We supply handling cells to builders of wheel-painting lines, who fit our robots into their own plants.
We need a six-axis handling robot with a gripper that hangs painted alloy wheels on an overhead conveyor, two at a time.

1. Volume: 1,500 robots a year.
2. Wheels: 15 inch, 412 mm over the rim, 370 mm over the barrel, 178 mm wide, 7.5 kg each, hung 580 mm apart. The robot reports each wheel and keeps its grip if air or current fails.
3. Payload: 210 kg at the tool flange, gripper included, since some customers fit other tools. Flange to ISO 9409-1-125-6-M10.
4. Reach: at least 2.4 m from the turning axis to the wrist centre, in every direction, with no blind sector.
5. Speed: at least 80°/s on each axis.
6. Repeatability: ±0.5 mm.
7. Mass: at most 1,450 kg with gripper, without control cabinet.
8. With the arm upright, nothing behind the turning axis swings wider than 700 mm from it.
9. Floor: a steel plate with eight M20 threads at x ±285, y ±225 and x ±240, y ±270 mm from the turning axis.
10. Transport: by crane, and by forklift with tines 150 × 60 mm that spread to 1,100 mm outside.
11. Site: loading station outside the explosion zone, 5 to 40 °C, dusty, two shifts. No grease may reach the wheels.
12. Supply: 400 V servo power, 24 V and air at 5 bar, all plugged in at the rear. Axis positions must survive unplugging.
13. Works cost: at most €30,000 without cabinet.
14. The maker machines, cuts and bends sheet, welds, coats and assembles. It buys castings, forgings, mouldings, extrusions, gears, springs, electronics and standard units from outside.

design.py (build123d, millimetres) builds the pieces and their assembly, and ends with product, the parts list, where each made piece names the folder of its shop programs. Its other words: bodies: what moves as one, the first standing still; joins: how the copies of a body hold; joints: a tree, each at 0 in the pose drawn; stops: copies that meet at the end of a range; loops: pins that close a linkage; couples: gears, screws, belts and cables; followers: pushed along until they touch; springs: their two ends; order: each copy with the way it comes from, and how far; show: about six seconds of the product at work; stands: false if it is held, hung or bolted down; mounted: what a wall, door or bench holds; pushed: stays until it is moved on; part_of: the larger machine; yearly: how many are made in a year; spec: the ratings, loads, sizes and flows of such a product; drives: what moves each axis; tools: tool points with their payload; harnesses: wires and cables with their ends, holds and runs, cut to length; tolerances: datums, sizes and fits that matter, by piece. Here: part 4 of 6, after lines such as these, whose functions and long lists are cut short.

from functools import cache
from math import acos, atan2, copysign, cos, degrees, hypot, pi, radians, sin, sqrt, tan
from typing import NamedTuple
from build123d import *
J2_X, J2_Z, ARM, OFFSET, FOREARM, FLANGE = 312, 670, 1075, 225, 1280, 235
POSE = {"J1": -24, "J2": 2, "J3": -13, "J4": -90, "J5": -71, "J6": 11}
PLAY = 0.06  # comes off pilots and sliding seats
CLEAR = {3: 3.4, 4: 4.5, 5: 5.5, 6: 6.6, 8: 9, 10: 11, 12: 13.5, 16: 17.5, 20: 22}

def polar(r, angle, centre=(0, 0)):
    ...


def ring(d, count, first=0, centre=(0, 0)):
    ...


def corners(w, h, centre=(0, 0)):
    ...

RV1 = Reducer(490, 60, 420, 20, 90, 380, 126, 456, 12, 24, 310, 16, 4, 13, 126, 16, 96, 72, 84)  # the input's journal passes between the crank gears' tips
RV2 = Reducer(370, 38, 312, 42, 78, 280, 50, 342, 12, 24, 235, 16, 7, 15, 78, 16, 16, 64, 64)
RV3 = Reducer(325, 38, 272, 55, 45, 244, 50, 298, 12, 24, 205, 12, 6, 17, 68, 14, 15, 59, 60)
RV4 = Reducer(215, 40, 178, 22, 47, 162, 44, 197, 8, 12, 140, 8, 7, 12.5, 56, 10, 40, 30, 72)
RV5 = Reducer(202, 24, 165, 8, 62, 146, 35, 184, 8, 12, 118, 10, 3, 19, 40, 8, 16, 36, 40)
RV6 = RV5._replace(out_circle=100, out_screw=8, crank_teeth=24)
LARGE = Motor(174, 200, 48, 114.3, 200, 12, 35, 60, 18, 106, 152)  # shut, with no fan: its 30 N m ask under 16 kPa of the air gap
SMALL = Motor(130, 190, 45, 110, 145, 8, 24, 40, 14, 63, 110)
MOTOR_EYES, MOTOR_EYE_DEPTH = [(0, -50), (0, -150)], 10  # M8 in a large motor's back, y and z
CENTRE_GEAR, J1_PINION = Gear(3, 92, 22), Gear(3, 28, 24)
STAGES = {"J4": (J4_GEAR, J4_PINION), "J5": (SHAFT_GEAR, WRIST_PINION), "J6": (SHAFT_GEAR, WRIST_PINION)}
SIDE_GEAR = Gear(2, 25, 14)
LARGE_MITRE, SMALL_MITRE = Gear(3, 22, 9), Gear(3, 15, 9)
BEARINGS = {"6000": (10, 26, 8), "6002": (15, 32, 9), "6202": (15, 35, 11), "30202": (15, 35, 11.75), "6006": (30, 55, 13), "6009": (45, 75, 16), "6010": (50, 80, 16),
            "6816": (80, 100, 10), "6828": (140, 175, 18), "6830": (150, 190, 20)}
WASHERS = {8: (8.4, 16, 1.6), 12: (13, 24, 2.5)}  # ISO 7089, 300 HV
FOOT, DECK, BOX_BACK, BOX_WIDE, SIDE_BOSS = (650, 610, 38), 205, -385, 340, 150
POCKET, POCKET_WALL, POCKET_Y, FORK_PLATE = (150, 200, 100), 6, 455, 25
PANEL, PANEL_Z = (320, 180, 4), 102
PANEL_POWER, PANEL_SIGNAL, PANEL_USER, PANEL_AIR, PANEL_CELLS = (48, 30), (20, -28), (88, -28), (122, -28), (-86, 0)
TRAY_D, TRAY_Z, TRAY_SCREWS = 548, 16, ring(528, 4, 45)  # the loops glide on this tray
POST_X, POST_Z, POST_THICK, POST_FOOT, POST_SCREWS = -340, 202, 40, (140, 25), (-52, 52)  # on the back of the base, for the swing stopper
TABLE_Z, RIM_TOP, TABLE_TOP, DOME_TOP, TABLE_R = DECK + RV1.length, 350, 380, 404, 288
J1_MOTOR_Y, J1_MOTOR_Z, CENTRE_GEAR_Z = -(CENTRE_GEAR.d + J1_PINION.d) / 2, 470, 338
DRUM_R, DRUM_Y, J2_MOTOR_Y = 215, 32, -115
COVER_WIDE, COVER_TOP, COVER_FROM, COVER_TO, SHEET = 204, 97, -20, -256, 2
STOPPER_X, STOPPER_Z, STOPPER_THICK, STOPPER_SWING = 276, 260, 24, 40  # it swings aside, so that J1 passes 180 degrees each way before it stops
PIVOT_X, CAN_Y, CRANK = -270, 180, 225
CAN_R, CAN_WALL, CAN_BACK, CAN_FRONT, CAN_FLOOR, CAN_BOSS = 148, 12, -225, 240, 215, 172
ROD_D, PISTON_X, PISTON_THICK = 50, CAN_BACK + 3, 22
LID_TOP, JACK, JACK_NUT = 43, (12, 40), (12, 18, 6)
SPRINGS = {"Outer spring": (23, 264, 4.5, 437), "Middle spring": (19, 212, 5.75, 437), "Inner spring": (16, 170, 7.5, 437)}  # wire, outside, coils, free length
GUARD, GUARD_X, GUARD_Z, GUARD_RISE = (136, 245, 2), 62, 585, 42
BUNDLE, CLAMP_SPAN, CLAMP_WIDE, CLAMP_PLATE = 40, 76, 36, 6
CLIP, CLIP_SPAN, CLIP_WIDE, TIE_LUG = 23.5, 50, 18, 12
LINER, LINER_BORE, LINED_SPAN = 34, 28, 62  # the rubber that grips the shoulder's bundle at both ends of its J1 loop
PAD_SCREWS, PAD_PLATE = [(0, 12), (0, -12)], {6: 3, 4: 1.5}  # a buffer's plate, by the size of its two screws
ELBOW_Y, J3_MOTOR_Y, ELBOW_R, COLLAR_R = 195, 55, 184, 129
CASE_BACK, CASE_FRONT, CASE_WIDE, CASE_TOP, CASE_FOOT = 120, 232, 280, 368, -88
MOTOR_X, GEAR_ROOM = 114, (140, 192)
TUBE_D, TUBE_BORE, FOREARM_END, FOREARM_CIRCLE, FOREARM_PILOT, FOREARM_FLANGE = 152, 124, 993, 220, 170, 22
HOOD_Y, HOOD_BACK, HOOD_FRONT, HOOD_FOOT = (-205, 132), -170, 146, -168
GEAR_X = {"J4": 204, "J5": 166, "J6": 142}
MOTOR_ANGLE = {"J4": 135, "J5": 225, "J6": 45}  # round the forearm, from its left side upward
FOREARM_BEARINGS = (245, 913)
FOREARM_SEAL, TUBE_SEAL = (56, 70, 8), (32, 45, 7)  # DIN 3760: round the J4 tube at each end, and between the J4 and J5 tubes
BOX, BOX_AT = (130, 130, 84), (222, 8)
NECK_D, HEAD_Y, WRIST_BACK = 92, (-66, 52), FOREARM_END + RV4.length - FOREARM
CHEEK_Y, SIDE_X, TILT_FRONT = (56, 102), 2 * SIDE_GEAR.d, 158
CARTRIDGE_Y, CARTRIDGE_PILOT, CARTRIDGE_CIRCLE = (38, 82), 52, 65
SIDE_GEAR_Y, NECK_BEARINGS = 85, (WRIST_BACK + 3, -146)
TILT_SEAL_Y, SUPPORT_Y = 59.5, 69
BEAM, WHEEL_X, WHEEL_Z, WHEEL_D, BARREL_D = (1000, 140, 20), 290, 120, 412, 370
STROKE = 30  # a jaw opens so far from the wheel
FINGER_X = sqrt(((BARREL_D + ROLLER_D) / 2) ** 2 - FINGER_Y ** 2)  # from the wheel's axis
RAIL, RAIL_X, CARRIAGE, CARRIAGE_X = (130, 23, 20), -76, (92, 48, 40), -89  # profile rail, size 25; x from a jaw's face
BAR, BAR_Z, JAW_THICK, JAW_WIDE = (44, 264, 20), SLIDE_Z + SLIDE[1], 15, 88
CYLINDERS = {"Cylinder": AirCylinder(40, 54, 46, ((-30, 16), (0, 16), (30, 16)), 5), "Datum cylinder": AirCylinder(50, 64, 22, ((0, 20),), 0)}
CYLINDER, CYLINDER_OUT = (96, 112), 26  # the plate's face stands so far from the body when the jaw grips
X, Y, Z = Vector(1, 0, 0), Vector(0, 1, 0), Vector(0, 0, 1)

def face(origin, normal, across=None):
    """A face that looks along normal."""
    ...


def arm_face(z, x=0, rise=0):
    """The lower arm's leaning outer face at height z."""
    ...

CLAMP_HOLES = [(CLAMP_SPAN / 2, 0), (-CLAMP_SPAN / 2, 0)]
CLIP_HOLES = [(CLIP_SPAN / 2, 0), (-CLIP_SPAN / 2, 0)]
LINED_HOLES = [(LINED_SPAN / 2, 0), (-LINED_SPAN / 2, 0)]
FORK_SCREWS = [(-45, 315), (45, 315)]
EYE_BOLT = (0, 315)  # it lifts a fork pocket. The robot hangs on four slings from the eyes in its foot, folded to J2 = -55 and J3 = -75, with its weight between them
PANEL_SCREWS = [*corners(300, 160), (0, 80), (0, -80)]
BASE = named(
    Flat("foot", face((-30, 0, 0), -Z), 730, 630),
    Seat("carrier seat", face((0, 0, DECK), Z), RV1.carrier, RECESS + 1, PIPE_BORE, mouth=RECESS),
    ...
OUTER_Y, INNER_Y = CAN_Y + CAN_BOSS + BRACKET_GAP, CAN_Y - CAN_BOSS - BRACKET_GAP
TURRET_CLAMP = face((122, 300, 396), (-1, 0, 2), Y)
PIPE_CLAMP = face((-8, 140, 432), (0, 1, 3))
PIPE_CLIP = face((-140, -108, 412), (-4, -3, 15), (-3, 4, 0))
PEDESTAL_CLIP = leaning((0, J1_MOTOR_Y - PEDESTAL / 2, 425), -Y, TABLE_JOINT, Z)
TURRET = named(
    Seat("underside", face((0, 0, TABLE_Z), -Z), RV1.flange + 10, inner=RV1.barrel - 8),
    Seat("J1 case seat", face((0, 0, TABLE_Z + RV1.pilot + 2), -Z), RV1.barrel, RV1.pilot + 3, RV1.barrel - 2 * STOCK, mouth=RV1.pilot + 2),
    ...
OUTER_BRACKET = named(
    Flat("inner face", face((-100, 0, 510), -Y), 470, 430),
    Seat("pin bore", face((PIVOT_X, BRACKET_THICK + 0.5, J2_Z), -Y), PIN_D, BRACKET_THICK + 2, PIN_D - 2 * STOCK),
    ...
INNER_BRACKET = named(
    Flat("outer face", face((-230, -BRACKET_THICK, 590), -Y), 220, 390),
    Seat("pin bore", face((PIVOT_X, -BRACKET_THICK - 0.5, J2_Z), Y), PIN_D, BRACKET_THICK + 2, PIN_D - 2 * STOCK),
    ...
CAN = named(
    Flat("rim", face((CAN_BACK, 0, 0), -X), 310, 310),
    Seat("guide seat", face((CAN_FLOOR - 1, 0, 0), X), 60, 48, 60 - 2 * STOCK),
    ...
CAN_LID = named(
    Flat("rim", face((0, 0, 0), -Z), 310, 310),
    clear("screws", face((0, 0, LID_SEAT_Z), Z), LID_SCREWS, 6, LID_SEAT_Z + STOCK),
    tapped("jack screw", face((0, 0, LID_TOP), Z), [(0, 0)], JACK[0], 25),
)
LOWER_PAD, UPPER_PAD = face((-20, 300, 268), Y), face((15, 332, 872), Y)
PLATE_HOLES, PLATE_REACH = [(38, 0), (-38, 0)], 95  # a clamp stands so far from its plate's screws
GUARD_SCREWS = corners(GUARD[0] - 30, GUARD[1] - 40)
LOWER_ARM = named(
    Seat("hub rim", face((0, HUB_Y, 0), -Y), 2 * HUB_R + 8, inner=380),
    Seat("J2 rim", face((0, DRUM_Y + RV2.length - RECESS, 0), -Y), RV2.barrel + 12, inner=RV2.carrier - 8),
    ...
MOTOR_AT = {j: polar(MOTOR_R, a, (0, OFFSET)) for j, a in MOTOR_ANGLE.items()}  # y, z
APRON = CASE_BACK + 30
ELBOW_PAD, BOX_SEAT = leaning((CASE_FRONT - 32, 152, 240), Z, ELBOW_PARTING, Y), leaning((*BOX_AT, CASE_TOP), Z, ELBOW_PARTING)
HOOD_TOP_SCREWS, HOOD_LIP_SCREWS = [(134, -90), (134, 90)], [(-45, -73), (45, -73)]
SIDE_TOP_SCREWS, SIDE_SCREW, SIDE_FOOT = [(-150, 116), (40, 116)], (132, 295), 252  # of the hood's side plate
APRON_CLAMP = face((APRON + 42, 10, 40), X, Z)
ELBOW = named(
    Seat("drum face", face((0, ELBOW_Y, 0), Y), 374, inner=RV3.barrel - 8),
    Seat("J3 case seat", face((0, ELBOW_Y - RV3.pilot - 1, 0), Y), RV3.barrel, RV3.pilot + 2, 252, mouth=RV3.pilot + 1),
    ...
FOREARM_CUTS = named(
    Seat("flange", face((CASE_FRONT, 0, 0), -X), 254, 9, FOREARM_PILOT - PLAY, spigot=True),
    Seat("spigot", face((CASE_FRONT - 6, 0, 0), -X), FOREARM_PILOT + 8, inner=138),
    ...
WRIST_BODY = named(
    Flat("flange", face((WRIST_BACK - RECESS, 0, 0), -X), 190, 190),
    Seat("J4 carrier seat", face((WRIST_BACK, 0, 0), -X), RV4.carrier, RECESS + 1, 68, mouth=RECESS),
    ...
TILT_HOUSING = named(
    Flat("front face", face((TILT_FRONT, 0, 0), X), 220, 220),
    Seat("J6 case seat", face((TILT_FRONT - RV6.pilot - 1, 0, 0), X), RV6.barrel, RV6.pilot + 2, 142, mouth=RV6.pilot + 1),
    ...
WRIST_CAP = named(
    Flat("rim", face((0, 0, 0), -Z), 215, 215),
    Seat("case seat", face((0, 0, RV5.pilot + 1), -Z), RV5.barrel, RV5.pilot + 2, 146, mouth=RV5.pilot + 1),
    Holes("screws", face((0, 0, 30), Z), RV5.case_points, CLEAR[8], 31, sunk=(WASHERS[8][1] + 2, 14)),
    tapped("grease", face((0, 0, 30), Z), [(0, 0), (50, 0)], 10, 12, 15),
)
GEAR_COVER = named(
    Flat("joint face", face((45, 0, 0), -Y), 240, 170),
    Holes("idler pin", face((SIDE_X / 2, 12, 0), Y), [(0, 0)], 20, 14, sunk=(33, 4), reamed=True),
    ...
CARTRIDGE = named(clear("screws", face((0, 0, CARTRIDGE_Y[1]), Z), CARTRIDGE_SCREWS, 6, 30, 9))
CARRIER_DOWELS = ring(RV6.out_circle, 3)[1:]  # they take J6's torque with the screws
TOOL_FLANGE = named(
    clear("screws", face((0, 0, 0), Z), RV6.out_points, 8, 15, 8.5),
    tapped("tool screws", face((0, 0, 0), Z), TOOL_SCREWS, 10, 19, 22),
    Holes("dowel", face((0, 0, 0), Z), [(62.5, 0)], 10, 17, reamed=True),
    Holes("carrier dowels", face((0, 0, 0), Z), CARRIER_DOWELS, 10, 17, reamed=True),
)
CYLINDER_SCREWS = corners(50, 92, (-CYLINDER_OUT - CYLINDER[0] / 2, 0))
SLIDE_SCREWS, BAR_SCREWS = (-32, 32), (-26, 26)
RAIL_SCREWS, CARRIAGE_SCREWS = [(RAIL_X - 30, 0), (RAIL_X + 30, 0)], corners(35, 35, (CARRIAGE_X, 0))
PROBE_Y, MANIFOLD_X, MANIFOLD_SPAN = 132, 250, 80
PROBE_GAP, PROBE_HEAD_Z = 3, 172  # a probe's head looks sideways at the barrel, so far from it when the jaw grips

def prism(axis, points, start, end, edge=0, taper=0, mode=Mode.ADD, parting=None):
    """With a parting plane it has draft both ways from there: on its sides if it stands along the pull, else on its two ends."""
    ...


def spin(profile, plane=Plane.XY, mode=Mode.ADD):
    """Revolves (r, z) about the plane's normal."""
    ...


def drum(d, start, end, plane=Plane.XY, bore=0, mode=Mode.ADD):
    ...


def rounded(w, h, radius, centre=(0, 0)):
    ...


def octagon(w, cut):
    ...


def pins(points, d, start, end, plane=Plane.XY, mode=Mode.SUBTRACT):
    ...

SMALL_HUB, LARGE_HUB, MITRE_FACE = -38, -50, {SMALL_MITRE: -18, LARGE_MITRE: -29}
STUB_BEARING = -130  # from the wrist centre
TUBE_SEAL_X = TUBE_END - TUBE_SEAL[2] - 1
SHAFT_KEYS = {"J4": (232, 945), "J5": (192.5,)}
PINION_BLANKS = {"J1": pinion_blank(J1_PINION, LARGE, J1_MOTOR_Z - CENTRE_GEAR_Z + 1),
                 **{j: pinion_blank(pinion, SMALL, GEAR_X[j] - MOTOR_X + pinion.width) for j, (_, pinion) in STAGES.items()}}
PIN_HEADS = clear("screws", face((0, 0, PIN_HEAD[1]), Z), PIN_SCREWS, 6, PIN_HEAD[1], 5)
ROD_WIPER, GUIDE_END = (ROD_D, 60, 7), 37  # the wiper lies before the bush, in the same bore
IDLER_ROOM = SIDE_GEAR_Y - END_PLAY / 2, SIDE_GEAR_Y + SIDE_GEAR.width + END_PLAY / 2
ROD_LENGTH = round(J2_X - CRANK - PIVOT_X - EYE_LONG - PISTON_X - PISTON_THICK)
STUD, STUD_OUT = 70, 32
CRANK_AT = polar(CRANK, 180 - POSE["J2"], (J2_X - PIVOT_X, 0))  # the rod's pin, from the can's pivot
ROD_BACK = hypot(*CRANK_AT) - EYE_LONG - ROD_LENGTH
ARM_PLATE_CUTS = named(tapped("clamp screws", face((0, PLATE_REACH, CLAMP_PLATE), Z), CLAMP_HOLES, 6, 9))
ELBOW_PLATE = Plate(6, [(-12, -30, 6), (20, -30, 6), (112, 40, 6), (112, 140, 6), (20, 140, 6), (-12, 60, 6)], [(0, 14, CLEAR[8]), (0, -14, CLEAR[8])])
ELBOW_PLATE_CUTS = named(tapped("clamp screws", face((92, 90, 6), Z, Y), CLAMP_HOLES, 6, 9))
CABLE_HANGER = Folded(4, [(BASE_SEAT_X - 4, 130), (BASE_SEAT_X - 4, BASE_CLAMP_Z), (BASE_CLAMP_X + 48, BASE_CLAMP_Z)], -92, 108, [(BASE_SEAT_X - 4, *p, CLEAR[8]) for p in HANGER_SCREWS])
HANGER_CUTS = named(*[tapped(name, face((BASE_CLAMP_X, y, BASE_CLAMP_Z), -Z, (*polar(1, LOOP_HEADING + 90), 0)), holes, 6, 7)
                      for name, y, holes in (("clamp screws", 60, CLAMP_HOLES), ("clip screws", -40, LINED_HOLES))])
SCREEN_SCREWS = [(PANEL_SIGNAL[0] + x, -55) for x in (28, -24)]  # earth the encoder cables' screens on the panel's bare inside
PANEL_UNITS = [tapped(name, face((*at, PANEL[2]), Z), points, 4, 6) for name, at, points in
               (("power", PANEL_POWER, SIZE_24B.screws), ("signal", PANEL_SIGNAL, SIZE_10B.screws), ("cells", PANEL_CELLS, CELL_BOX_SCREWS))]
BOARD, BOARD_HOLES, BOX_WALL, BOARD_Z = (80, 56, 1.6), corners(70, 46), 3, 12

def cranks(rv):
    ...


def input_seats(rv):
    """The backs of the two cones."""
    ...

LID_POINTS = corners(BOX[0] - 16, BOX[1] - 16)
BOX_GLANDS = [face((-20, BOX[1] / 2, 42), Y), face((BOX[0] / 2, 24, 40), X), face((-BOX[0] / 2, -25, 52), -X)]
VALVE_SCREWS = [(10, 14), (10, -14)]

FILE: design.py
CHECK_VALVE, CHECK_SEAT = (12, 24), face((-35, -CYLINDER[1] / 2, 10), -Y)  # a cartridge pressed into the cylinder's head: across, long


def make_check_valve():
    with BuildPart() as valve:
        drum(CHECK_VALVE[0], -CHECK_VALVE[1], 0, CHECK_SEAT)
        drum(5, -4, 0, CHECK_SEAT, mode=Mode.SUBTRACT)
    return valve.part


def make_cylinder_body(kind):
    (length, wide), (bore, high, _, rods, _) = CYLINDER, CYLINDERS[kind]
    with BuildPart() as body:
        prism("x", rounded(wide, high, 3, (0, high / 2)), -CYLINDER_OUT - length, -CYLINDER_OUT)
        for y in (-22, 22):  # sensor slots
            prism("x", corners(6, 8, (y, high)), -CYLINDER_OUT - length, -CYLINDER_OUT, mode=Mode.SUBTRACT)
        for y, d in rods:
            pins([(y, high / 2)], d + PLAY, 4 - CYLINDER_OUT - length, 0, Plane.YZ)
        pins([(0, high / 2)], bore, -105, -60, Plane.YZ)
        pins(CYLINDER_SCREWS, CLEAR[8], 0, high)
        pins(CYLINDER_SCREWS, 14, high - 9, high)
        drum(CHECK_VALVE[0], -CHECK_VALVE[1], 0, CHECK_SEAT, mode=Mode.SUBTRACT)
    return body.part


def make_cylinder_slide(kind):
    bore, high, plate, rods, reserve = CYLINDERS[kind]
    with BuildPart() as slide:
        prism("x", rounded(CYLINDER[1] - 4, plate, 3, (0, high / 2)), -12, 0)
        for y, d in rods:
            pins([(y, high / 2)], d, -100, -12, Plane.YZ, Mode.ADD)
        pins([(0, high / 2)], bore - PLAY, reserve - 105, -60 - STROKE, Plane.YZ, Mode.ADD)
        pins([(y, high / 2) for y in SLIDE_SCREWS], 8, -12, 0, Plane.YZ)
    return slide.part


def rail_section(play=0):
    half, top = RAIL[1] / 2 + play, RAIL[2] + play
    side = [(half, 0), (half, 6), (half - 3, 9), (half - 3, 12), (half, 15), (half, top - 2), (half - 2, top)]
    return side + [(-y, z) for y, z in side[::-1]]


def make_jaw_rail():
    with BuildPart() as rail:
        prism("x", rail_section(), RAIL_X - RAIL[0] / 2, RAIL_X + RAIL[0] / 2)
        pins(RAIL_SCREWS, 7, 0, RAIL[2])
        pins(RAIL_SCREWS, 11, RAIL[2] - 9, RAIL[2])
    return rail.part


def make_jaw_carriage():
    length, wide, top = CARRIAGE
    with BuildPart() as carriage:
        prism("z", rounded(length, wide, 2, (CARRIAGE_X, 0)), 5.5, top)
        prism("x", rail_section(PLAY / 2), CARRIAGE_X - length, CARRIAGE_X + length, mode=Mode.SUBTRACT)
        pins(CARRIAGE_SCREWS, 6, top - 9, top)
    return carriage.part


UNION_D, UNION_ANGLE, UNION_PORT = 204, 46, (146, -31)
SOCKET_BOSS, SOCKET_LEAN = 24, 55  # the socket leans outward, to keep the conduit out of the gap that J5 closes
UNION_SOCKET = face((150, -16, UNION_PORT[1]), (sin(radians(SOCKET_LEAN)), 0, -cos(radians(SOCKET_LEAN))), Y).offset(SOCKET_BOSS)
# Set screws hold the union's stator on the J6 reducer and its rotor on the tool flange; each plane lies at a screw's tip
STATOR_TIPS, ROTOR_TIPS = ([face((*polar(d / 2, a), z), (*polar(1, a), 0), Z) for a in (60, 120, 240, 300)] for d, z in ((RV6.barrel - PLAY, -38), (160, -10)))


def make_union_stator():
    with BuildPart() as stator:
        drum(UNION_D, -44, -20, bore=RV6.barrel)
        prism("z", rounded(66, 66, 6, (127, 0)), UNION_PORT[1], -21)
        drum(20, -SOCKET_BOSS, 0, UNION_SOCKET)
        drum(188, -32, -20, bore=174, mode=Mode.SUBTRACT)
        for tip in STATOR_TIPS:
            drum(6, -1, 25, tip, mode=Mode.SUBTRACT)
    return stator.part


def make_union_rotor():
    with BuildPart() as rotor:
        drum(UNION_D - 2, -19, 0, bore=160 + PLAY)
        drum(188 - PLAY, -31.5, -19, bore=174 + PLAY)
        for tip in ROTOR_TIPS:
            drum(6, -1, 25, tip, mode=Mode.SUBTRACT)
    return rotor.part


def make_manifold():
    with BuildPart() as block:
        prism("z", rounded(60, 100, 3), 0, 32)
        pins([(0, 40), (0, -40)], CLEAR[6], 0, 32)
    return block.part


PROBE_LENGTH = {"Long wheel probe": 138, "Short wheel probe": 100}  # the short one passes the union's ports
PROBE_AIM, PROBE_REACH = face((0, 0, PROBE_HEAD_Z - BAR_Z), (-FINGER_X, -PROBE_Y, 0), Z), hypot(FINGER_X, PROBE_Y) - BARREL_D / 2 - PROBE_GAP


def make_wheel_probe(name):
    with BuildPart() as probe:
        prism("z", octagon(42, 6), -PROBE_LENGTH[name], 0, edge=1)
        for angle in (0, 90, 180, 270):
            prism("z", corners(6, 6, polar(21, angle)), 12 - PROBE_LENGTH[name], -15, mode=Mode.SUBTRACT)
        spin([(0, 0), (10, 0), (10, 34), (7, 34), (7, 105), (9, 105), (9, 130, 3), (0, 130)])
        drum(8, -4, 8, PROBE_AIM, mode=Mode.SUBTRACT)
    return probe.part


def make_probe_head():
    with BuildPart() as head:
        spin([(0, -3), (4, -3), (4, 7), (9, 7), (9, PROBE_REACH), (0, PROBE_REACH)])
    return head.part


def make_wheel():
    rim, barrel = WHEEL_D / 2, BARREL_D / 2
    with BuildPart() as wheel:
        spin([(30, 6), (80, 2), (barrel, 4), (rim - 4, 0), (rim, 0), (rim, 8), (barrel + 3, 14), (barrel, 30), (barrel, 160), (rim, 172), (rim, 178), (barrel - 4, 168), (barrel - 4, 24), (80, 24), (30, 40)])
        for k in range(5):
            for half, inner, turn in ((20, 78, 0), (8, 105, 36)):
                a = 72 * k + turn + 8
                prism("z", [(*polar(inner, a), 5), (*polar(182, a - half), 6), (*polar(182, a), 60), (*polar(182, a + half), 6)], -1, 45, mode=Mode.SUBTRACT)
        pins(ring(100, 5, 44), 14, 0, 45)
    return wheel.part


# ---------------------------------------------------------------- Frames of the links, as posed
def on(frame, origin, normal, toward=None):
    return frame * face(origin, normal, toward).location


def way(frame, vector=Z):
    return [round(v, 7) for v in (frame * Pos(*vector)).position - frame.position]


def spot(frame, point=(0, 0, 0)):
    return [round(v, 4) for v in (frame * Pos(*point)).position]


def turn(angle):
    return Rot(0, 0, angle)


def lift(z):
    return Pos(0, 0, z)


FLIP = Rot(180, 0, 0)
turret_at = turn(-90)
base_at = turret_at * turn(-POSE["J1"])
arm_at = turret_at * Pos(J2_X, 0, J2_Z) * Rot(0, POSE["J2"], 0)
elbow_at = arm_at * lift(ARM) * Rot(0, -POSE["J3"], 0)
forearm_at = elbow_at * lift(OFFSET)
wrist_at = forearm_at * Pos(FOREARM, 0, 0) * Rot(POSE["J4"], 0, 0)
tilt_at = wrist_at * Rot(0, -POSE["J5"], 0)
tool_at = on(tilt_at, (FLANGE, 0, 0), X, Z) * turn(POSE["J6"])
can_at = turret_at * Pos(PIVOT_X, CAN_Y, J2_Z) * Rot(0, -degrees(atan2(CRANK_AT[1], CRANK_AT[0])), 0)
rod_at = on(can_at, (ROD_BACK, 0, 0), X)
eye_at = on(can_at, (hypot(*CRANK_AT), 0, 0), Y)
shafts_at = on(forearm_at, (0, 0, 0), X)
outer_at, inner_at = turret_at * Pos(0, OUTER_Y, 0), turret_at * Pos(0, INNER_Y, 0)
stopper_at = turret_at * Pos(STOPPER_X, 0, STOPPER_Z)
panel_at = on(base_at, (BOX_BACK, 0, PANEL_Z), -X, -Y)
box_at = elbow_at * BOX_SEAT.location
valve_at = box_at * lift(BOX[2] + 12)
union_at = tool_at * turn(UNION_ANGLE - POSE["J6"])
HALVES = [tool_at, tool_at * turn(180)]  # of the gripper
guard_at = arm_at * arm_face(GUARD_Z, GUARD_X).location

REDUCERS = {"J1": RV1, "J2": RV2, "J3": RV3, "J4": RV4, "J5": RV5, "J6": RV6}
RATIO = {joint: rv.ratio for joint, rv in REDUCERS.items()}  # 64, 257, 237, 55, 91 and 61
CASES = {"J1": ("turret", on(turret_at, (0, 0, TABLE_Z), -Z)), "J2": ("turret", on(turret_at, (J2_X, DRUM_Y, J2_Z), Y)),
         "J3": ("upper arm", on(elbow_at, (0, ELBOW_Y, 0), Y)), "J4": ("upper arm", on(forearm_at, (FOREARM_END, 0, 0), X)),
         "J5": ("tilt", on(tilt_at, (0, HEAD_Y[0] - RV5.length, 0), Y)), "J6": ("tilt", on(tilt_at, (TILT_FRONT, 0, 0), X))}
CARRIERS = {"J1": ("base", on(base_at, (0, 0, TABLE_Z), -Z)), "J2": ("lower arm", on(arm_at, (0, DRUM_Y, 0), Y)),
            "J3": ("lower arm", on(arm_at, (0, ELBOW_Y, ARM), Y)), "J4": ("wrist", on(wrist_at, (WRIST_BACK - RV4.length, 0, 0), X)),
            "J5": ("wrist", on(wrist_at, (0, HEAD_Y[0] - RV5.length, 0), Y)), "J6": ("flange", tool_at * lift(TILT_FRONT - FLANGE))}
MOTORS = {"J1": (LARGE, "turret", on(turret_at, (0, J1_MOTOR_Y, J1_MOTOR_Z), -Z, -X)), "J2": (LARGE, "turret", on(turret_at, (J2_X, J2_MOTOR_Y, J2_Z), Y, -Z)),
          "J3": (LARGE, "upper arm", on(elbow_at, (0, J3_MOTOR_Y, 0), Y, -Z)),
          **{j: (SMALL, "upper arm", on(elbow_at, (MOTOR_X, *MOTOR_AT[j]), X, -Z if j == "J6" else -Y)) for j in ("J4", "J5", "J6")}}

# Each gear is turned so that its teeth lie in the gaps of the one that it meshes with.
ROTORS = {"J1": MOTORS["J1"][2] * turn(180 / J1_PINION.teeth), "J2": MOTORS["J2"][2], "J3": MOTORS["J3"][2],
          **{j: on(elbow_at, (MOTOR_X, *MOTOR_AT[j]), X) * turn(MOTOR_ANGLE[j] + 180 + (MOTOR_ANGLE[j] * gear.teeth - 180) % 360 / pinion.teeth) for j, (gear, pinion) in STAGES.items()}}
side_turn = POSE["J4"] - POSE["J5"] + 180 / SMALL_MITRE.teeth
side_mitres = [on(tilt_at, (x, 0, 0), -Y, -X) * turn(side_turn) for x in (0, SIDE_X)]
idler_at = on(tilt_at, (SIDE_X / 2, 0, 0), -Y, -X) * turn(180 - side_turn + 180 / SIDE_GEAR.teeth) * FLIP
last_mitre = on(tilt_at, (SIDE_X, 0, 0), -X, Y) * turn(180 - side_turn + 180 / SMALL_MITRE.teeth)
driven_mitre = on(wrist_at, (0, 0, 0), Y, -X) * turn(POSE["J4"] + 180 + 180 / LARGE_MITRE.teeth)
INPUTS = {"J1": CASES["J1"][1], "J2": ROTORS["J2"] * lift(DRUM_Y - J2_MOTOR_Y), "J3": ROTORS["J3"] * lift(ELBOW_Y - J3_MOTOR_Y), "J4": CASES["J4"][1],
          "J5": driven_mitre * lift(HEAD_Y[0] - RV5.length), "J6": last_mitre * FLIP * lift(TILT_FRONT - SIDE_X)}
INPUT_BODY = {"J1": "J1 centre gear", "J2": "J2 rotor", "J3": "J3 rotor", "J4": "J4 shaft", "J5": "J5 input", "J6": "J6 input"}

# ---------------------------------------------------------------- Where each copy sits, what holds it, and when it goes in
PLACES, BODIES, JOINS, SCREWS = {}, {"base": []}, [], {}


def put(piece, body, *places, press=None):
    """Places copies of a piece on a body, and gives their names."""
    first = len(PLACES.setdefault(piece, [])) + 1
    names = [f"{piece}-{first + k}" for k in range(len(places))]
    PLACES[piece] += places
    BODIES.setdefault(body, []).extend(names)
    if press:
        JOINS.extend([name, press[0], "press"] for name in names)
    return names


def step(copies, frame, direction=Z, travel=60):
    return {"put": copies, "from": way(frame, direction), "travel": travel}


def fit(piece, body, place, direction=Z, travel=60, press=None):
    """Places one copy, which comes from the direction given in its own frame."""
    return step(put(piece, body, place, press=press), place, direction, travel)


def sideways(straight, move):
    """The same step, under something that is in the way."""
    return {"put": straight["put"], "path": [[v * straight["travel"] for v in straight["from"]], move]}


def screws(size, length, body, frame, heads, travel=None):
    piece = f"Screw M{size}x{length}"
    SCREWS[piece] = size, length
    return step(put(piece, body, *[frame * head for head in heads]), frame * heads[0], Z, travel or length + 5)


def from_outside(straight, axis):
    """A ring of screws, each of which comes in from its own side of the frame's z axis."""
    places = [axis.inverse() * PLACES[piece][int(k) - 1] for piece, k in (name.split("-") for name in straight["put"])]
    return [sideways(straight | {"put": [name]}, way(axis, (3 * p.position.X, 3 * p.position.Y, 0))) for name, p in zip(straight["put"], places)]


def heads(points, z):
    return [Pos(*p, z) for p in points]


def bearing(number, place, shaft, seat, direction=Z, travel=40):
    """shaft, seat: (body, copy) that each ring is pressed on or in; a ring that slides has only its body."""
    rings = put(f"Bearing {number} inner", shaft[0], place, press=shaft[1:]) + put(f"Bearing {number} outer", seat[0], place, press=seat[1:])
    return step(rings, place, direction, travel)


def key(joint, z):
    return fit("J4 key" if joint == "J4" else "Key", f"{joint} shaft", shafts_at * lift(z), X, 6)


def mitre_on_spline(piece, body, place):
    """The gear slides on, and an end screw draws it against its bearing."""
    front = place * lift(MITRE_FACE[SMALL_MITRE if piece.startswith("Small") else LARGE_MITRE])
    return [fit(piece, body, place, Z, 30), fit("End washer", body, front, Z, 10), screws(6, 12, body, front, [lift(2)])]


def group(name, steps):
    return {"group": name, "steps": [{"put": steps[0]["put"]}, *steps[1:]]}


def nipples(body, frame, holes):
    return step(put("Grease nipple", body, *[frame * head for head in holes.heads()]), frame * holes.plane.location, Z, 20)


def plugs(body, frame, holes, sunk=0):
    """Flush plugs in the filling and outlet holes of a grease room."""
    return step(put("Grease plug", body, *[frame * head for head in holes.heads(-sunk)]), frame * holes.plane.location, Z, 20)


def greased(body, frame, holes):
    """A plug in the last hole, the outlet, which is opened for filling; nipples in the others."""
    return [nipples(body, frame, holes._replace(points=holes.points[:-1])), plugs(body, frame, holes._replace(points=holes.points[-1:]))]


def buffer(size, body, frame, holes):
    """A stop's rubber buffer, screwed down by its steel plate."""
    place, screw = frame * holes.plane.location, holes.thread[0]
    bonded = put(f"{size} pad", body, place) + put(f"{size} plate", body, place)
    JOINS.append([*bonded, "glue"])
    return [step(bonded, place, Z, 20),
            step(put(f"Button screw M{screw}", body, *[frame * head for head in holes.heads(PAD_PLATE[screw])]), place, Z, 25)]


def washed(size, length, body, frame, holes):
    """Screws on hardened washers, which spread their preload over cast aluminium."""
    return [step(put(f"Washer M{size}", body, *[frame * head for head in holes.heads()]), frame * holes.plane.location, Z, 20),
            screws(size, length, body, frame, holes.heads(WASHERS[size][2]))]


def reducer(joint):
    """All that comes as one reducer."""
    rv, (case_body, case), (body, carrier) = REDUCERS[joint], CASES[joint], CARRIERS[joint]
    middle = (rv.level(0.22) + rv.level(0.56)) / 2
    shell = put(f"{joint} reducer case", case_body, case)
    return [*shell, *put(f"{joint} reducer carrier", body, carrier),
            *put(f"{joint} main bearing", body, carrier * lift(rv.level(0.06)), carrier * lift(rv.level(0.56))),
            *put(f"{joint} crankshaft", body, *[carrier * Pos(*p) for p in cranks(rv)]),
            *put(f"{joint} cycloid disc", body, carrier * lift(rv.level(0.22)), carrier * lift(middle + 0.8)),
            *put(f"{joint} lip seal", case_body, case * lift(rv.length - 15)), *put(f"{joint} case O-ring", case_body, case * lift(-4))]


def input_gear(joint):
    return put(f"{joint} input gear", INPUT_BODY[joint], INPUTS[joint])


def motor(joint, travel):
    """A motor's gear slides on over the key, and a screw clamps it to the shoulder; then the motor goes into its pilot and is screwed down."""
    m, body, place = MOTORS[joint]
    size = "Large" if m is LARGE else "Small"
    rotor = put(f"{size} motor rotor", f"{joint} rotor", ROTORS[joint])
    unit = [name for part in ("case", "stator", "brake", "encoder") for name in put(f"{size} motor {part}", body, place)] + put(f"{size} motor O-ring", body, place * lift(3.5))
    gear = input_gear(joint) if joint in ("J2", "J3") else put(f"{joint} pinion", f"{joint} rotor", ROTORS[joint])
    bench = [step(unit + rotor, place), step(gear, place)]
    if joint in PINION_BLANKS:
        shaft_end = ROTORS[joint] * lift(PINION_BLANKS[joint].bore[0][2])
        bench += [fit(f"{size} shaft washer", f"{joint} rotor", shaft_end, Z, 80), screws(8, 20, f"{joint} rotor", shaft_end, [lift(4)], 95)]
    else:
        bench.append(screws(8, 60 if joint == "J2" else 35, f"{joint} rotor", INPUTS[joint], [lift(REDUCERS[joint].gear_back + REDUCERS[joint].gear_w)]))
    return [group(f"{joint} motor", bench), step([f"@{joint} motor"], place, -Z, travel),
            screws(m.screw, {"J1": 35, "J2": 35, "J3": 45}.get(joint, 30), body, place * FLIP, heads(ring(m.circle, 4, 45), m.flange))]


def motor_cover(joint):
    place = on(MOTORS[joint][2], (0, 0, 0), -X, -Y)
    eyes = [(0, z) for _, z in MOTOR_EYES]
    wrap, end = put("Motor cover", "turret", place), put("Cover end", "turret", on(place, (0, COVER_TO + SHEET, 0), -Y))
    JOINS.append([end[0], wrap[0], "weld"])
    return [step(put("Cover post", "turret", *[place * head for head in heads(eyes, LARGE.square / 2)]), place),
            group(f"{joint} cover", [step(wrap, place), step(end, place, -Y)]), step([f"@{joint} cover"], place, -Y, 260), screws(8, 20, "turret", place, heads(eyes, COVER_TOP + SHEET))]


HOLDS = {}


def clamp(name, body, place, small=False, screw=10):
    """A strap and its two screws over a bundle that runs along y."""
    strap, size = put("Cable clip" if small else "Cable clamp", body, place), CLIP if small else BUNDLE
    HOLDS[name] = {"by": strap[0], "at": spot(place, (0, 0, size / 2)), "along": way(place, Y)}
    return [step(strap, place, Z, size), screws(6, screw, body, place, heads(CLIP_HOLES if small else CLAMP_HOLES, SHEET), size + 12)]


def lined_clip(name, body, place):
    """The same over a split rubber liner."""
    liner = put("Clip liner", body, place)
    HOLDS[name] = {"by": liner[0], "at": spot(place, (0, 0, LINER / 2)), "along": way(place, Y)}
    return [step(liner, place, Z, LINER), fit("Lined clip", body, place, Z, LINER + 5), screws(6, 10, body, place, heads(LINED_HOLES, SHEET), LINER + 12)]


def pin(piece, body, place, travel):
    return [fit(piece, body, place, Z, travel), screws(6, 16, body, place, PIN_HEADS.heads())]


def build_base():
    seat = CASES["J1"][1] * lift(-RV1.pilot)
    lower = put("J1 input bearing inner", "J1 centre gear", seat) + put("J1 input bearing outer", "base", seat)
    floor = group("base", [fit("Base", "base", base_at), fit("Cable tray", "base", base_at * lift(TRAY_Z - SHEET), -Z), screws(6, 12, "base", base_at, BASE["tray screws"].heads(SHEET))])
    centre = group("J1 input", [step(input_gear("J1"), turret_at), fit("Centre gear", "J1 centre gear", turret_at * lift(CENTRE_GEAR_Z), Z, 90, ["J1 input gear-1"]),
                                bearing("6830", turret_at * lift(362), ("J1 centre gear", "J1 input gear-1"), ("turret",), Z, 60)])
    steps = [floor, {"put": ["@base"]}, step(put("Lifting eye", "base", *[base_at * head for head in BASE["lifting eyes"].heads()]), base_at),
             fit("Cable pipe", "base", base_at, press=["Base-1"]), step(reducer("J1") + lower, base_at, Z, 230),
             screws(16, 130, "base", CARRIERS["J1"][1] * FLIP, heads(RV1.out_points, RV1.pilot)), centre, step(["@J1 input"], base_at, Z, 120),
             fit("Stop post", "base", on(base_at, (POST_X - POST_THICK / 2, 0, POST_Z), X), Y), screws(16, 50, "base", base_at, BASE["post screws"].heads(POST_FOOT[1]))]
    for k, side in enumerate((base_at, base_at * turn(180))):
        foot = side * lift(SIDE_BOSS)
        plate, tube = put("Fork foot", "base", foot), put("Fork pocket", "base", foot * Pos(0, POCKET_Y, FORK_PLATE + POCKET[2] / 2))
        JOINS.append([tube[0], plate[0], "weld"])
        steps += [group(f"fork pocket {k + 1}", [step(plate, foot), step(tube, foot)]), step([f"@fork pocket {k + 1}"], foot),
                  screws(16, 50, "base", foot, heads(FORK_SCREWS, FORK_PLATE)), fit("Eye bolt", "base", foot * Pos(*EYE_BOLT, FORK_PLATE))]
    return steps


def build_turret():
    return [group("turret", [fit("Turret", "turret", turret_at), fit("Pipe seal", "turret", turret_at * TURRET["pipe seal seat"].plane.location * lift(12) * FLIP, -Z, 160, ["Turret-1"]),
                             fit("Swing stopper", "J1 stopper", stopper_at, -Z, 40), fit("Shoulder screw", "turret", turret_at * TURRET["stopper seat"].plane.location),
                             step(put("Dowel", "turret", *[turret_at * head for head in TURRET["J1 dowels"].heads(-12)], press=["Turret-1"]), turret_at, -Z, 60)]),
            step(["@turret"], turret_at, Z, 150), screws(12, 110, "turret", turret_at, TURRET["J1 case screws"].heads()), *motor("J1", 160),
            step(reducer("J2"), turret_at, Y, 120), screws(12, 60, "turret", CASES["J2"][1], heads(RV2.case_points, RV2.thick)), *motor("J2", 130),
            *greased("turret", turret_at, TURRET["J1 grease"]), *greased("turret", turret_at, TURRET["J2 grease"]),
            *[s for k in (1, 2) for s in buffer("Stop", "turret", turret_at, TURRET[f"stop {k}"])],
            fit("Lower arm", "lower arm", arm_at, Y, 200), screws(16, 65, "lower arm", arm_at, LOWER_ARM["J2 screws"].heads()), nipples("lower arm", arm_at, LOWER_ARM["J2 grease"]),
            *buffer("Stop", "lower arm", arm_at, LOWER_ARM["rear stop"]), *buffer("Small stop", "lower arm", arm_at, LOWER_ARM["front stop"])]


def build_balancer():
    lid = on(can_at, (CAN_BACK, 0, 0), -X)
    rod = group("piston rod", [fit("Balancer rod", "balancer rod", rod_at), fit("Piston", "balancer rod", rod_at * lift(-PISTON_THICK), -Z),
                               screws(20, 60, "balancer rod", rod_at * FLIP, [lift(PISTON_THICK)])])
    can = group("balancer", [
        fit("Balancer can", "balancer", can_at), fit("Guide bush", "balancer", on(can_at, (CAN_FLOOR, 0, 0), X), -Z, 580, ["Balancer can-1"]),
        fit("Rod wiper", "balancer", on(can_at, (CAN_FLOOR + GUIDE_END + ROD_WIPER[2], 0, 0), X) * FLIP, -Z, 60, ["Balancer can-1"]),
        *[fit("Pivot bush", "balancer", can_at * CAN[f"pivot {k}"].plane.location * lift(2), Z, 30, ["Balancer can-1"]) for k in (1, 2)],
        *[fit(name, "balancer", rod_at, -Z, 540) for name in SPRINGS], rod, step(["@piston rod"], rod_at, -Z, 600),
        fit("Rod stud", "balancer rod", rod_at * lift(ROD_LENGTH + STUD_OUT)), fit("Rod eye", "balancer rod", eye_at, X),
        fit("Eye bush", "balancer rod", eye_at * lift(-25), Z, 60, ["Rod eye-1"]), fit("Balancer lid", "balancer", lid), screws(6, 20, "balancer", lid, CAN_LID["screws"].heads()),
        fit("Jack screw", "balancer", lid * lift(LID_TOP + JACK_NUT[2])), fit("Jack nut", "balancer", lid * lift(LID_TOP), Z, 20)])
    dowels = [fit("Bracket dowel", "turret", turret_at * head, Z, 25, ["Turret-1"]) for name in ("inner dowels", "outer dowels") for head in TURRET[name].heads(-16)]
    return [*dowels, sideways(fit("Inner bracket", "turret", inner_at, -Y, 17), way(inner_at, (-160, 0, 0))), screws(12, 50, "turret", inner_at, INNER_BRACKET["screws"].heads()), can, step(["@balancer"], can_at, -X, 300),
            fit("Outer bracket", "turret", outer_at, Y), screws(12, 65, "turret", outer_at, OUTER_BRACKET["screws"].heads()),
            *pin("Pivot pin", "turret", outer_at * OUTER_BRACKET["pin screws"].plane.location, 90), *pin("Pivot pin", "turret", inner_at * INNER_BRACKET["pin screws"].plane.location, 90),
            *pin("Crank pin", "lower arm", arm_at * LOWER_ARM["pin screws"].plane.location, 145)]


def build_cartridge(k, body, frame):
    """A side gear in two taper bearings, back to back, with its mitre gear. The first cartridge carries J5's support bearing against its shoulder."""
    shaft, housing, gear = f"J6 side shaft {k}", (body, f"Cartridge-{k}"), side_mitres[k - 1] * FLIP
    support = [bearing("6816", frame * lift(SUPPORT_Y), housing, ("tilt",), -Z, 50)] if k == 1 else []
    return [group(f"cartridge {k}", [
        fit("Cartridge", body, frame), *support, bearing("30202", frame * lift(CARTRIDGE_Y[0]), (shaft, f"Side gear-{k}"), housing, -Z), fit("Bearing spacer", shaft, frame),
        bearing("30202", frame * lift(CARTRIDGE_Y[1]) * FLIP, (shaft, f"Side gear-{k}"), housing, -Z), fit("Side gear", shaft, gear, Z, 80),
        *mitre_on_spline("Small mitre gear", shaft, side_mitres[k - 1])]), step([f"@cartridge {k}"], frame, Z, 100),
        screws(6, 30 if k == 1 else 35, body, frame, CARTRIDGE["screws"].heads())]


def build_wrist_reducer(joint, gear, place):
    """The reducer comes with its input gear in two taper bearings, and gets its mitre gear."""
    rv, shaft = REDUCERS[joint], INPUT_BODY[joint]
    seats = [INPUTS[joint] * lift(z) * side for z, side in zip(input_seats(rv), (Location(), FLIP))]
    unit = reducer(joint) + input_gear(joint) + put(f"{joint} input bearing inner", shaft, *seats) + put(f"{joint} input bearing outer", CARRIERS[joint][0], *seats)
    spacer = [fit("Mitre spacer", shaft, place)] if joint == "J5" else []
    return group(f"{joint} reducer", [step(unit, tilt_at), *spacer, *mitre_on_spline(gear, shaft, place)])


def build_wrist():
    apex, cap, cover = shafts_at * lift(FOREARM), CASES["J5"][1] * FLIP, tilt_at * Pos(0, CHEEK_Y[1], 0)
    driving, side = ("J5 shaft", "J5 driving mitre-1"), on(tilt_at, (0, 0, 0), Y)
    inner = ("J6 shaft", "Stub shaft-1")
    stub = group("stub shaft", [
        fit("Stub shaft", "J6 shaft", shafts_at), bearing("6002", apex * lift(STUB_BEARING), inner, driving, -Z, 50), bearing("6202", apex * lift(SMALL_HUB - 11), inner, driving),
        fit("Coupling sleeve", "J6 shaft", apex, -Z, 40, inner[1:]), *mitre_on_spline("Small mitre gear", "J6 shaft", apex)])
    shafts = group("wrist shafts", [
        fit("J5 driving mitre", "J5 shaft", apex), bearing("6009", apex * lift(NECK_BEARINGS[1]), driving, ("wrist", "Wrist body-1"), -Z, 120), fit("Neck sleeve", "wrist", apex, -Z, 120),
        bearing("6009", apex * lift(NECK_BEARINGS[0]), driving, ("wrist", "Wrist body-1"), -Z), stub, step(["@stub shaft"], apex, Z, 180)])
    idler = group("idler", [fit("Idler gear", "J6 idler", idler_at * lift(SIDE_GEAR_Y)), fit("Needle bush", "J6 idler", idler_at * lift(SIDE_GEAR_Y + 1), Z, 20, ["Idler gear-1"])])
    lid = group("gear cover", [
        fit("Idler pin", "tilt", idler_at), idler, step(["@idler"], idler_at), fit("Thrust washer", "tilt", idler_at * lift(IDLER_ROOM[1])), fit("Gear cover", "tilt", cover, Y),
        fit("Small shaft washer", "tilt", idler_at * lift(CHEEK_Y[1] + 8)), screws(8, 20, "tilt", idler_at, [lift(CHEEK_Y[1] + 12)])])
    return group("wrist", [
        fit("Wrist body", "wrist", wrist_at), shafts, step(["@wrist shafts"], wrist_at, -X, 260), fit("Support ring", "wrist", apex * lift(WRIST_BACK), -Z),
        *[plugs("wrist", wrist_at, WRIST_BODY[f"grease {k}"], 0.5) for k in (1, 2)],
        *[s for k in (1, 2) for s in buffer("Small stop", "wrist", wrist_at, WRIST_BODY[f"stop {k}"])], fit("Tilt housing", "tilt", tilt_at, X, 220),
        step(put("Dowel", "tilt", *[tilt_at * head for head in TILT_HOUSING["J5 case dowels"].heads(-12)], press=["Tilt housing-1"]), tilt_at, -Y, 20),
        build_wrist_reducer("J5", "J5 driven mitre", driven_mitre), step(["@J5 reducer"], tilt_at, -Y, 110),
        screws(10, 85, "wrist", CARRIERS["J5"][1] * FLIP, heads(RV5.out_points, RV5.pilot)), fit("Wrist cap", "tilt", cap), *washed(8, 60, "tilt", cap, WRIST_CAP["screws"]),
        fit("Tilt seal", "tilt", side * lift(TILT_SEAL_Y + 8) * FLIP, -Z, 60, ["Tilt housing-1"]),
        *build_cartridge(1, "wrist", on(wrist_at, (0, 0, 0), Y)), *build_cartridge(2, "tilt", side * Pos(SIDE_X, 0, 0)),
        step(put("Cover dowel", "tilt", *[tilt_at * head for head in TILT_HOUSING["cover dowels"].heads(-8)], press=["Tilt housing-1"]), tilt_at, Y, 20),
        lid, step(["@gear cover"], tilt_at, Y), screws(5, 16, "tilt", cover, GEAR_COVER["screws"].heads()),
        build_wrist_reducer("J6", "Small mitre gear", last_mitre), step(["@J6 reducer"], tilt_at, X, 80),
        screws(8, 45, "tilt", CASES["J6"][1], heads(RV6.case_points, RV6.thick)), nipples("tilt", tilt_at, TILT_HOUSING["grease"]),
        plugs("tilt", tilt_at, TILT_HOUSING["outlet"]), plugs("tilt", cap, WRIST_CAP["grease"]), plugs("tilt", cover, GEAR_COVER["grease"]),
        group("tool flange", [fit("Tool flange", "flange", tool_at), step(put("Dowel", "flange", *[tool_at * head for head in heads(CARRIER_DOWELS, -25)], press=["Tool flange-1"]), tool_at, -Z, 25)]),
        step(["@tool flange"], tool_at), screws(8, 20, "flange", tool_at, TOOL_FLANGE["screws"].heads())])

def build_upper_arm():
    def gear(joint):
        return [key(joint, SHAFT_KEYS[joint][0]), fit(f"{joint} gear", f"{joint} shaft", shafts_at * lift(GEAR_X[joint]), -Z, 120, [f"{joint} shaft-1"])]

    def seal(which):
        return fit("Forearm seal", "upper arm", forearm_at * FOREARM_CUTS[f"{which} seal seat"].plane.location * lift(FOREARM_SEAL[2]) * FLIP, -Z, 100, ["Forearm-1"])

    tube, seat = ("J4 shaft", "J4 shaft-1"), ("upper arm", "Forearm-1")
    forearm = group("forearm", [
        fit("Forearm", "upper arm", forearm_at), seal("rear"), fit("J4 shaft", "J4 shaft", shafts_at, Z, 800), seal("front"), bearing("6010", shafts_at * lift(FOREARM_BEARINGS[0]), tube, seat, -Z, 60),
        bearing("6010", shafts_at * lift(FOREARM_BEARINGS[1]), tube, seat[:1], Z, 100), key("J4", SHAFT_KEYS["J4"][1]), *gear("J4"),
        fit("J5 shaft", "J5 shaft", shafts_at, Z, 900), bearing("6006", shafts_at * lift(GEAR_X["J4"]), ("J5 shaft", "J5 shaft-1"), ("J4 shaft", "J4 gear-1"), -Z, 90), *gear("J5"),
        fit("Tube seal", "J4 shaft", shafts_at * lift(TUBE_SEAL_X + TUBE_SEAL[2]) * FLIP, -Z, 140, tube[1:]),
        step(reducer("J4") + input_gear("J4"), forearm_at, X, 180), screws(8, 50, "upper arm", CASES["J4"][1], heads(RV4.case_points, RV4.thick - 9)),
        *[plugs("upper arm", forearm_at, FOREARM_CUTS[f"grease {k}"], 1.5) for k in (1, 2)],
        fit("J6 shaft", "J6 shaft", shafts_at, Z, 980), fit("Shoulder ring", "J6 shaft", shafts_at * lift(GEAR_X["J5"] + BEARINGS["6202"][2]), -Z),
        bearing("6202", shafts_at * lift(GEAR_X["J5"]), ("J6 shaft", "J6 shaft-1"), ("J5 shaft", "J5 gear-1"), -Z, 50),
        fit("J6 gear", "J6 shaft", shafts_at * lift(GEAR_X["J6"]), -Z), bearing("6000", shafts_at * lift(GEAR_ROOM[0] - 8), ("J6 shaft", "J6 shaft-1"), seat[:1], -Z)])
    JOINS.append(["J4 input gear-1", "J4 shaft-1", "press"])
    elbow = group("elbow", [fit("Elbow housing", "upper arm", elbow_at), step(reducer("J3"), elbow_at, Y, 100),
                            screws(12, 50, "upper arm", CASES["J3"][1], heads(RV3.case_points, RV3.thick - 13))])
    return [elbow, step(["@elbow"], arm_at, -Y, 100), screws(12, 60, "lower arm", arm_at, LOWER_ARM["J3 screws"].heads()), nipples("lower arm", arm_at, LOWER_ARM["J3 grease"]),
            plugs("lower arm", arm_at, LOWER_ARM["J3 outlet"]), *motor("J3", 120), forearm, step(["@forearm"], forearm_at, X, 120),
            *[s for straight in washed(12, 50, "upper arm", forearm_at, FOREARM_CUTS["screws"]) for s in from_outside(straight, shafts_at)],
            *motor("J4", 130), *motor("J5", 100), *motor("J6", 80), *greased("upper arm", elbow_at, ELBOW["grease"]), plugs("upper arm", elbow_at, ELBOW["J3 grease"]),
            build_wrist(), step(["@wrist"], forearm_at, X, 100), *from_outside(screws(8, 35, "wrist", on(wrist_at, (WRIST_BACK, 0, 0), X), heads(RV4.out_points, 22), 46), shafts_at)]


def build_dress():
    """Panel, clamps, service box and covers."""
    outside = panel_at * lift(PANEL[2])
    cells = outside * Pos(*PANEL_CELLS)
    panel = [screws(6, 10, "base", base_at, BASE["earth screw"].heads()), group("panel", [
        fit("Connector panel", "base", panel_at), fit("Power socket", "base", outside * Pos(*PANEL_POWER)), fit("Panel socket", "base", outside * Pos(*PANEL_SIGNAL)),
        fit("Tool socket", "base", outside * Pos(*PANEL_USER)), fit("Nut M20", "base", panel_at * Pos(*PANEL_USER) * FLIP),
        screws(4, 8, "base", panel_at, [Pos(*p) * FLIP for p in SCREEN_SCREWS]),
        step(put("Battery box", "base", cells) + put("D cell", "base", *[cells * head for head in heads(corners(35.5, 35.5), -47)]), cells),
        screws(4, 8, "base", panel_at, [head for holes in PANEL_UNITS for head in holes.heads(4)]),
        fit("Air fitting", "base", outside * Pos(*PANEL_AIR)), fit("Nut M16", "base", panel_at * Pos(*PANEL_AIR) * FLIP)]),
        step(["@panel"], panel_at), screws(6, 12, "base", panel_at, heads(PANEL_SCREWS, PANEL[2]))]
    hanger = [fit("Cable hanger", "base", base_at), *clamp("base", "base", base_at * HANGER_CUTS["clamp screws"].plane.location),
              *lined_clip("base clip", "base", base_at * HANGER_CUTS["clip screws"].plane.location)]
    steps = [group("hanger", hanger), step(["@hanger"], base_at, -X, 220), screws(8, 20, "base", base_at, BASE["hanger screws"].heads(CABLE_HANGER.thick))]
    for head in ELBOW["tool socket"].heads():
        steps += [fit("Tool socket", "upper arm", elbow_at * head), sideways(fit("Nut M20", "upper arm", elbow_at * head * lift(CASE_BACK - APRON) * FLIP, Z, 12), way(elbow_at, (0, 0, -200)))]
    lower, upper = arm_at * LOWER_PAD.location, arm_at * UPPER_PAD.location * turn(180)
    bracket = elbow_at * ELBOW_PAD.location * lift(ELBOW_PLATE.thick) * FLIP
    for plate in (lower, upper):
        steps += [fit("Arm plate", "lower arm", plate), screws(8, 16, "lower arm", plate, heads(PLATE_HOLES, CLAMP_PLATE))]
    steps += [fit("Elbow plate", "upper arm", bracket, -Z), screws(8, 20, "upper arm", elbow_at, ELBOW["plate screws"].heads(ELBOW_PLATE.thick)),
              fit("Service box", "upper arm", box_at), step(put("Sealing washer", "upper arm", *[elbow_at * head for head in ELBOW["box screws"].heads(BOX_WALL)]), box_at, Z, 90),
              screws(6, 12, "upper arm", elbow_at, ELBOW["box screws"].heads(BOX_WALL + 1)),
              fit("Tool board", "upper arm", box_at * lift(BOARD_Z), Z, 90), screws(3, 8, "upper arm", box_at, heads(BOARD_HOLES, BOARD_Z + BOARD[2])),
              *[fit("Cable gland", "upper arm", box_at * plane.location, Z, 20) for plane in BOX_GLANDS]]
    steps += [*panel, *[sideways(s, way(turret_at, (-420, 0, 0))) for s in clamp("pipe", "turret", turret_at * PIPE_CLAMP.location)], *clamp("turret", "turret", turret_at * TURRET_CLAMP.location),
              *lined_clip("pipe clip", "turret", turret_at * PIPE_CLIP.location), *clamp("pedestal", "turret", turret_at * PEDESTAL_CLIP.location, True),
              *clamp("lower", "lower arm", lower * ARM_PLATE_CUTS["clamp screws"].plane.location, screw=8), *clamp("upper", "lower arm", upper * ARM_PLATE_CUTS["clamp screws"].plane.location, screw=8),
              *clamp("elbow", "upper arm", bracket * ELBOW_PLATE_CUTS["clamp screws"].plane.location, screw=8), *clamp("apron", "upper arm", elbow_at * APRON_CLAMP.location),
              *clamp("web", "upper arm", elbow_at * ELBOW["clip screws"].plane.location, True),
              *[s for k in (1, 2) for s in clamp(f"forearm {k}", "upper arm", forearm_at * FOREARM_CUTS[f"clip {k} screws"].plane.location, True)],
              step(put("Guard post", "lower arm", *[guard_at * head for head in heads(GUARD_SCREWS, 0)]), guard_at), fit("Cable guard", "lower arm", guard_at * lift(GUARD_RISE)),
              screws(8, 60, "lower arm", guard_at, heads(GUARD_SCREWS, GUARD_RISE + GUARD[2])),
              fit("Box lid", "upper arm", box_at * lift(BOX[2])), screws(4, 20, "upper arm", valve_at, heads(LID_POINTS, 0)),
              fit("Gripper valve", "upper arm", valve_at), screws(4, 30, "upper arm", valve_at, heads(VALVE_SCREWS, 24)), *motor_cover("J1"), *motor_cover("J2")]
    hood = put("Elbow hood", "upper arm", elbow_at * turn(90))
    end, lip = put("Hood end", "upper arm", on(elbow_at, (HOOD_BACK, 0, 0), X)), put("Hood lip", "upper arm", on(elbow_at, (CASE_BACK - SHEET, 0, 0), X))
    nuts = put("Clinch nut", "upper arm", *[on(elbow_at, (CASE_BACK - SHEET, y, z), -X) for y, z in HOOD_LIP_SCREWS], press=lip)
    top_nuts = put("Clinch nut", "upper arm", *[on(elbow_at, (*p, CASE_TOP), -Z) for p in SIDE_TOP_SCREWS], press=hood)
    JOINS.extend([plate, hood[0], "weld"] for plate in end + lip)
    return steps + [group("hood", [step(hood, elbow_at), step(top_nuts, elbow_at, -Z, 10), step(end, elbow_at, Y), step(lip, elbow_at, X), step(nuts, elbow_at, -X, 10)]), step(["@hood"], elbow_at, -Y, 380),
                    screws(6, 12, "upper arm", elbow_at, ELBOW["hood screws"].heads(SHEET)), screws(6, 40, "upper arm", elbow_at, ELBOW["lip screws"].heads()),
                    fit("Hood side", "upper arm", elbow_at * turn(90), Z, 130), screws(6, 10, "upper arm", elbow_at, heads(SIDE_TOP_SCREWS, CASE_TOP + 2 * SHEET)),
                    screws(6, 12, "upper arm", elbow_at, ELBOW["side screw"].heads(SHEET))]


PROBES = {}
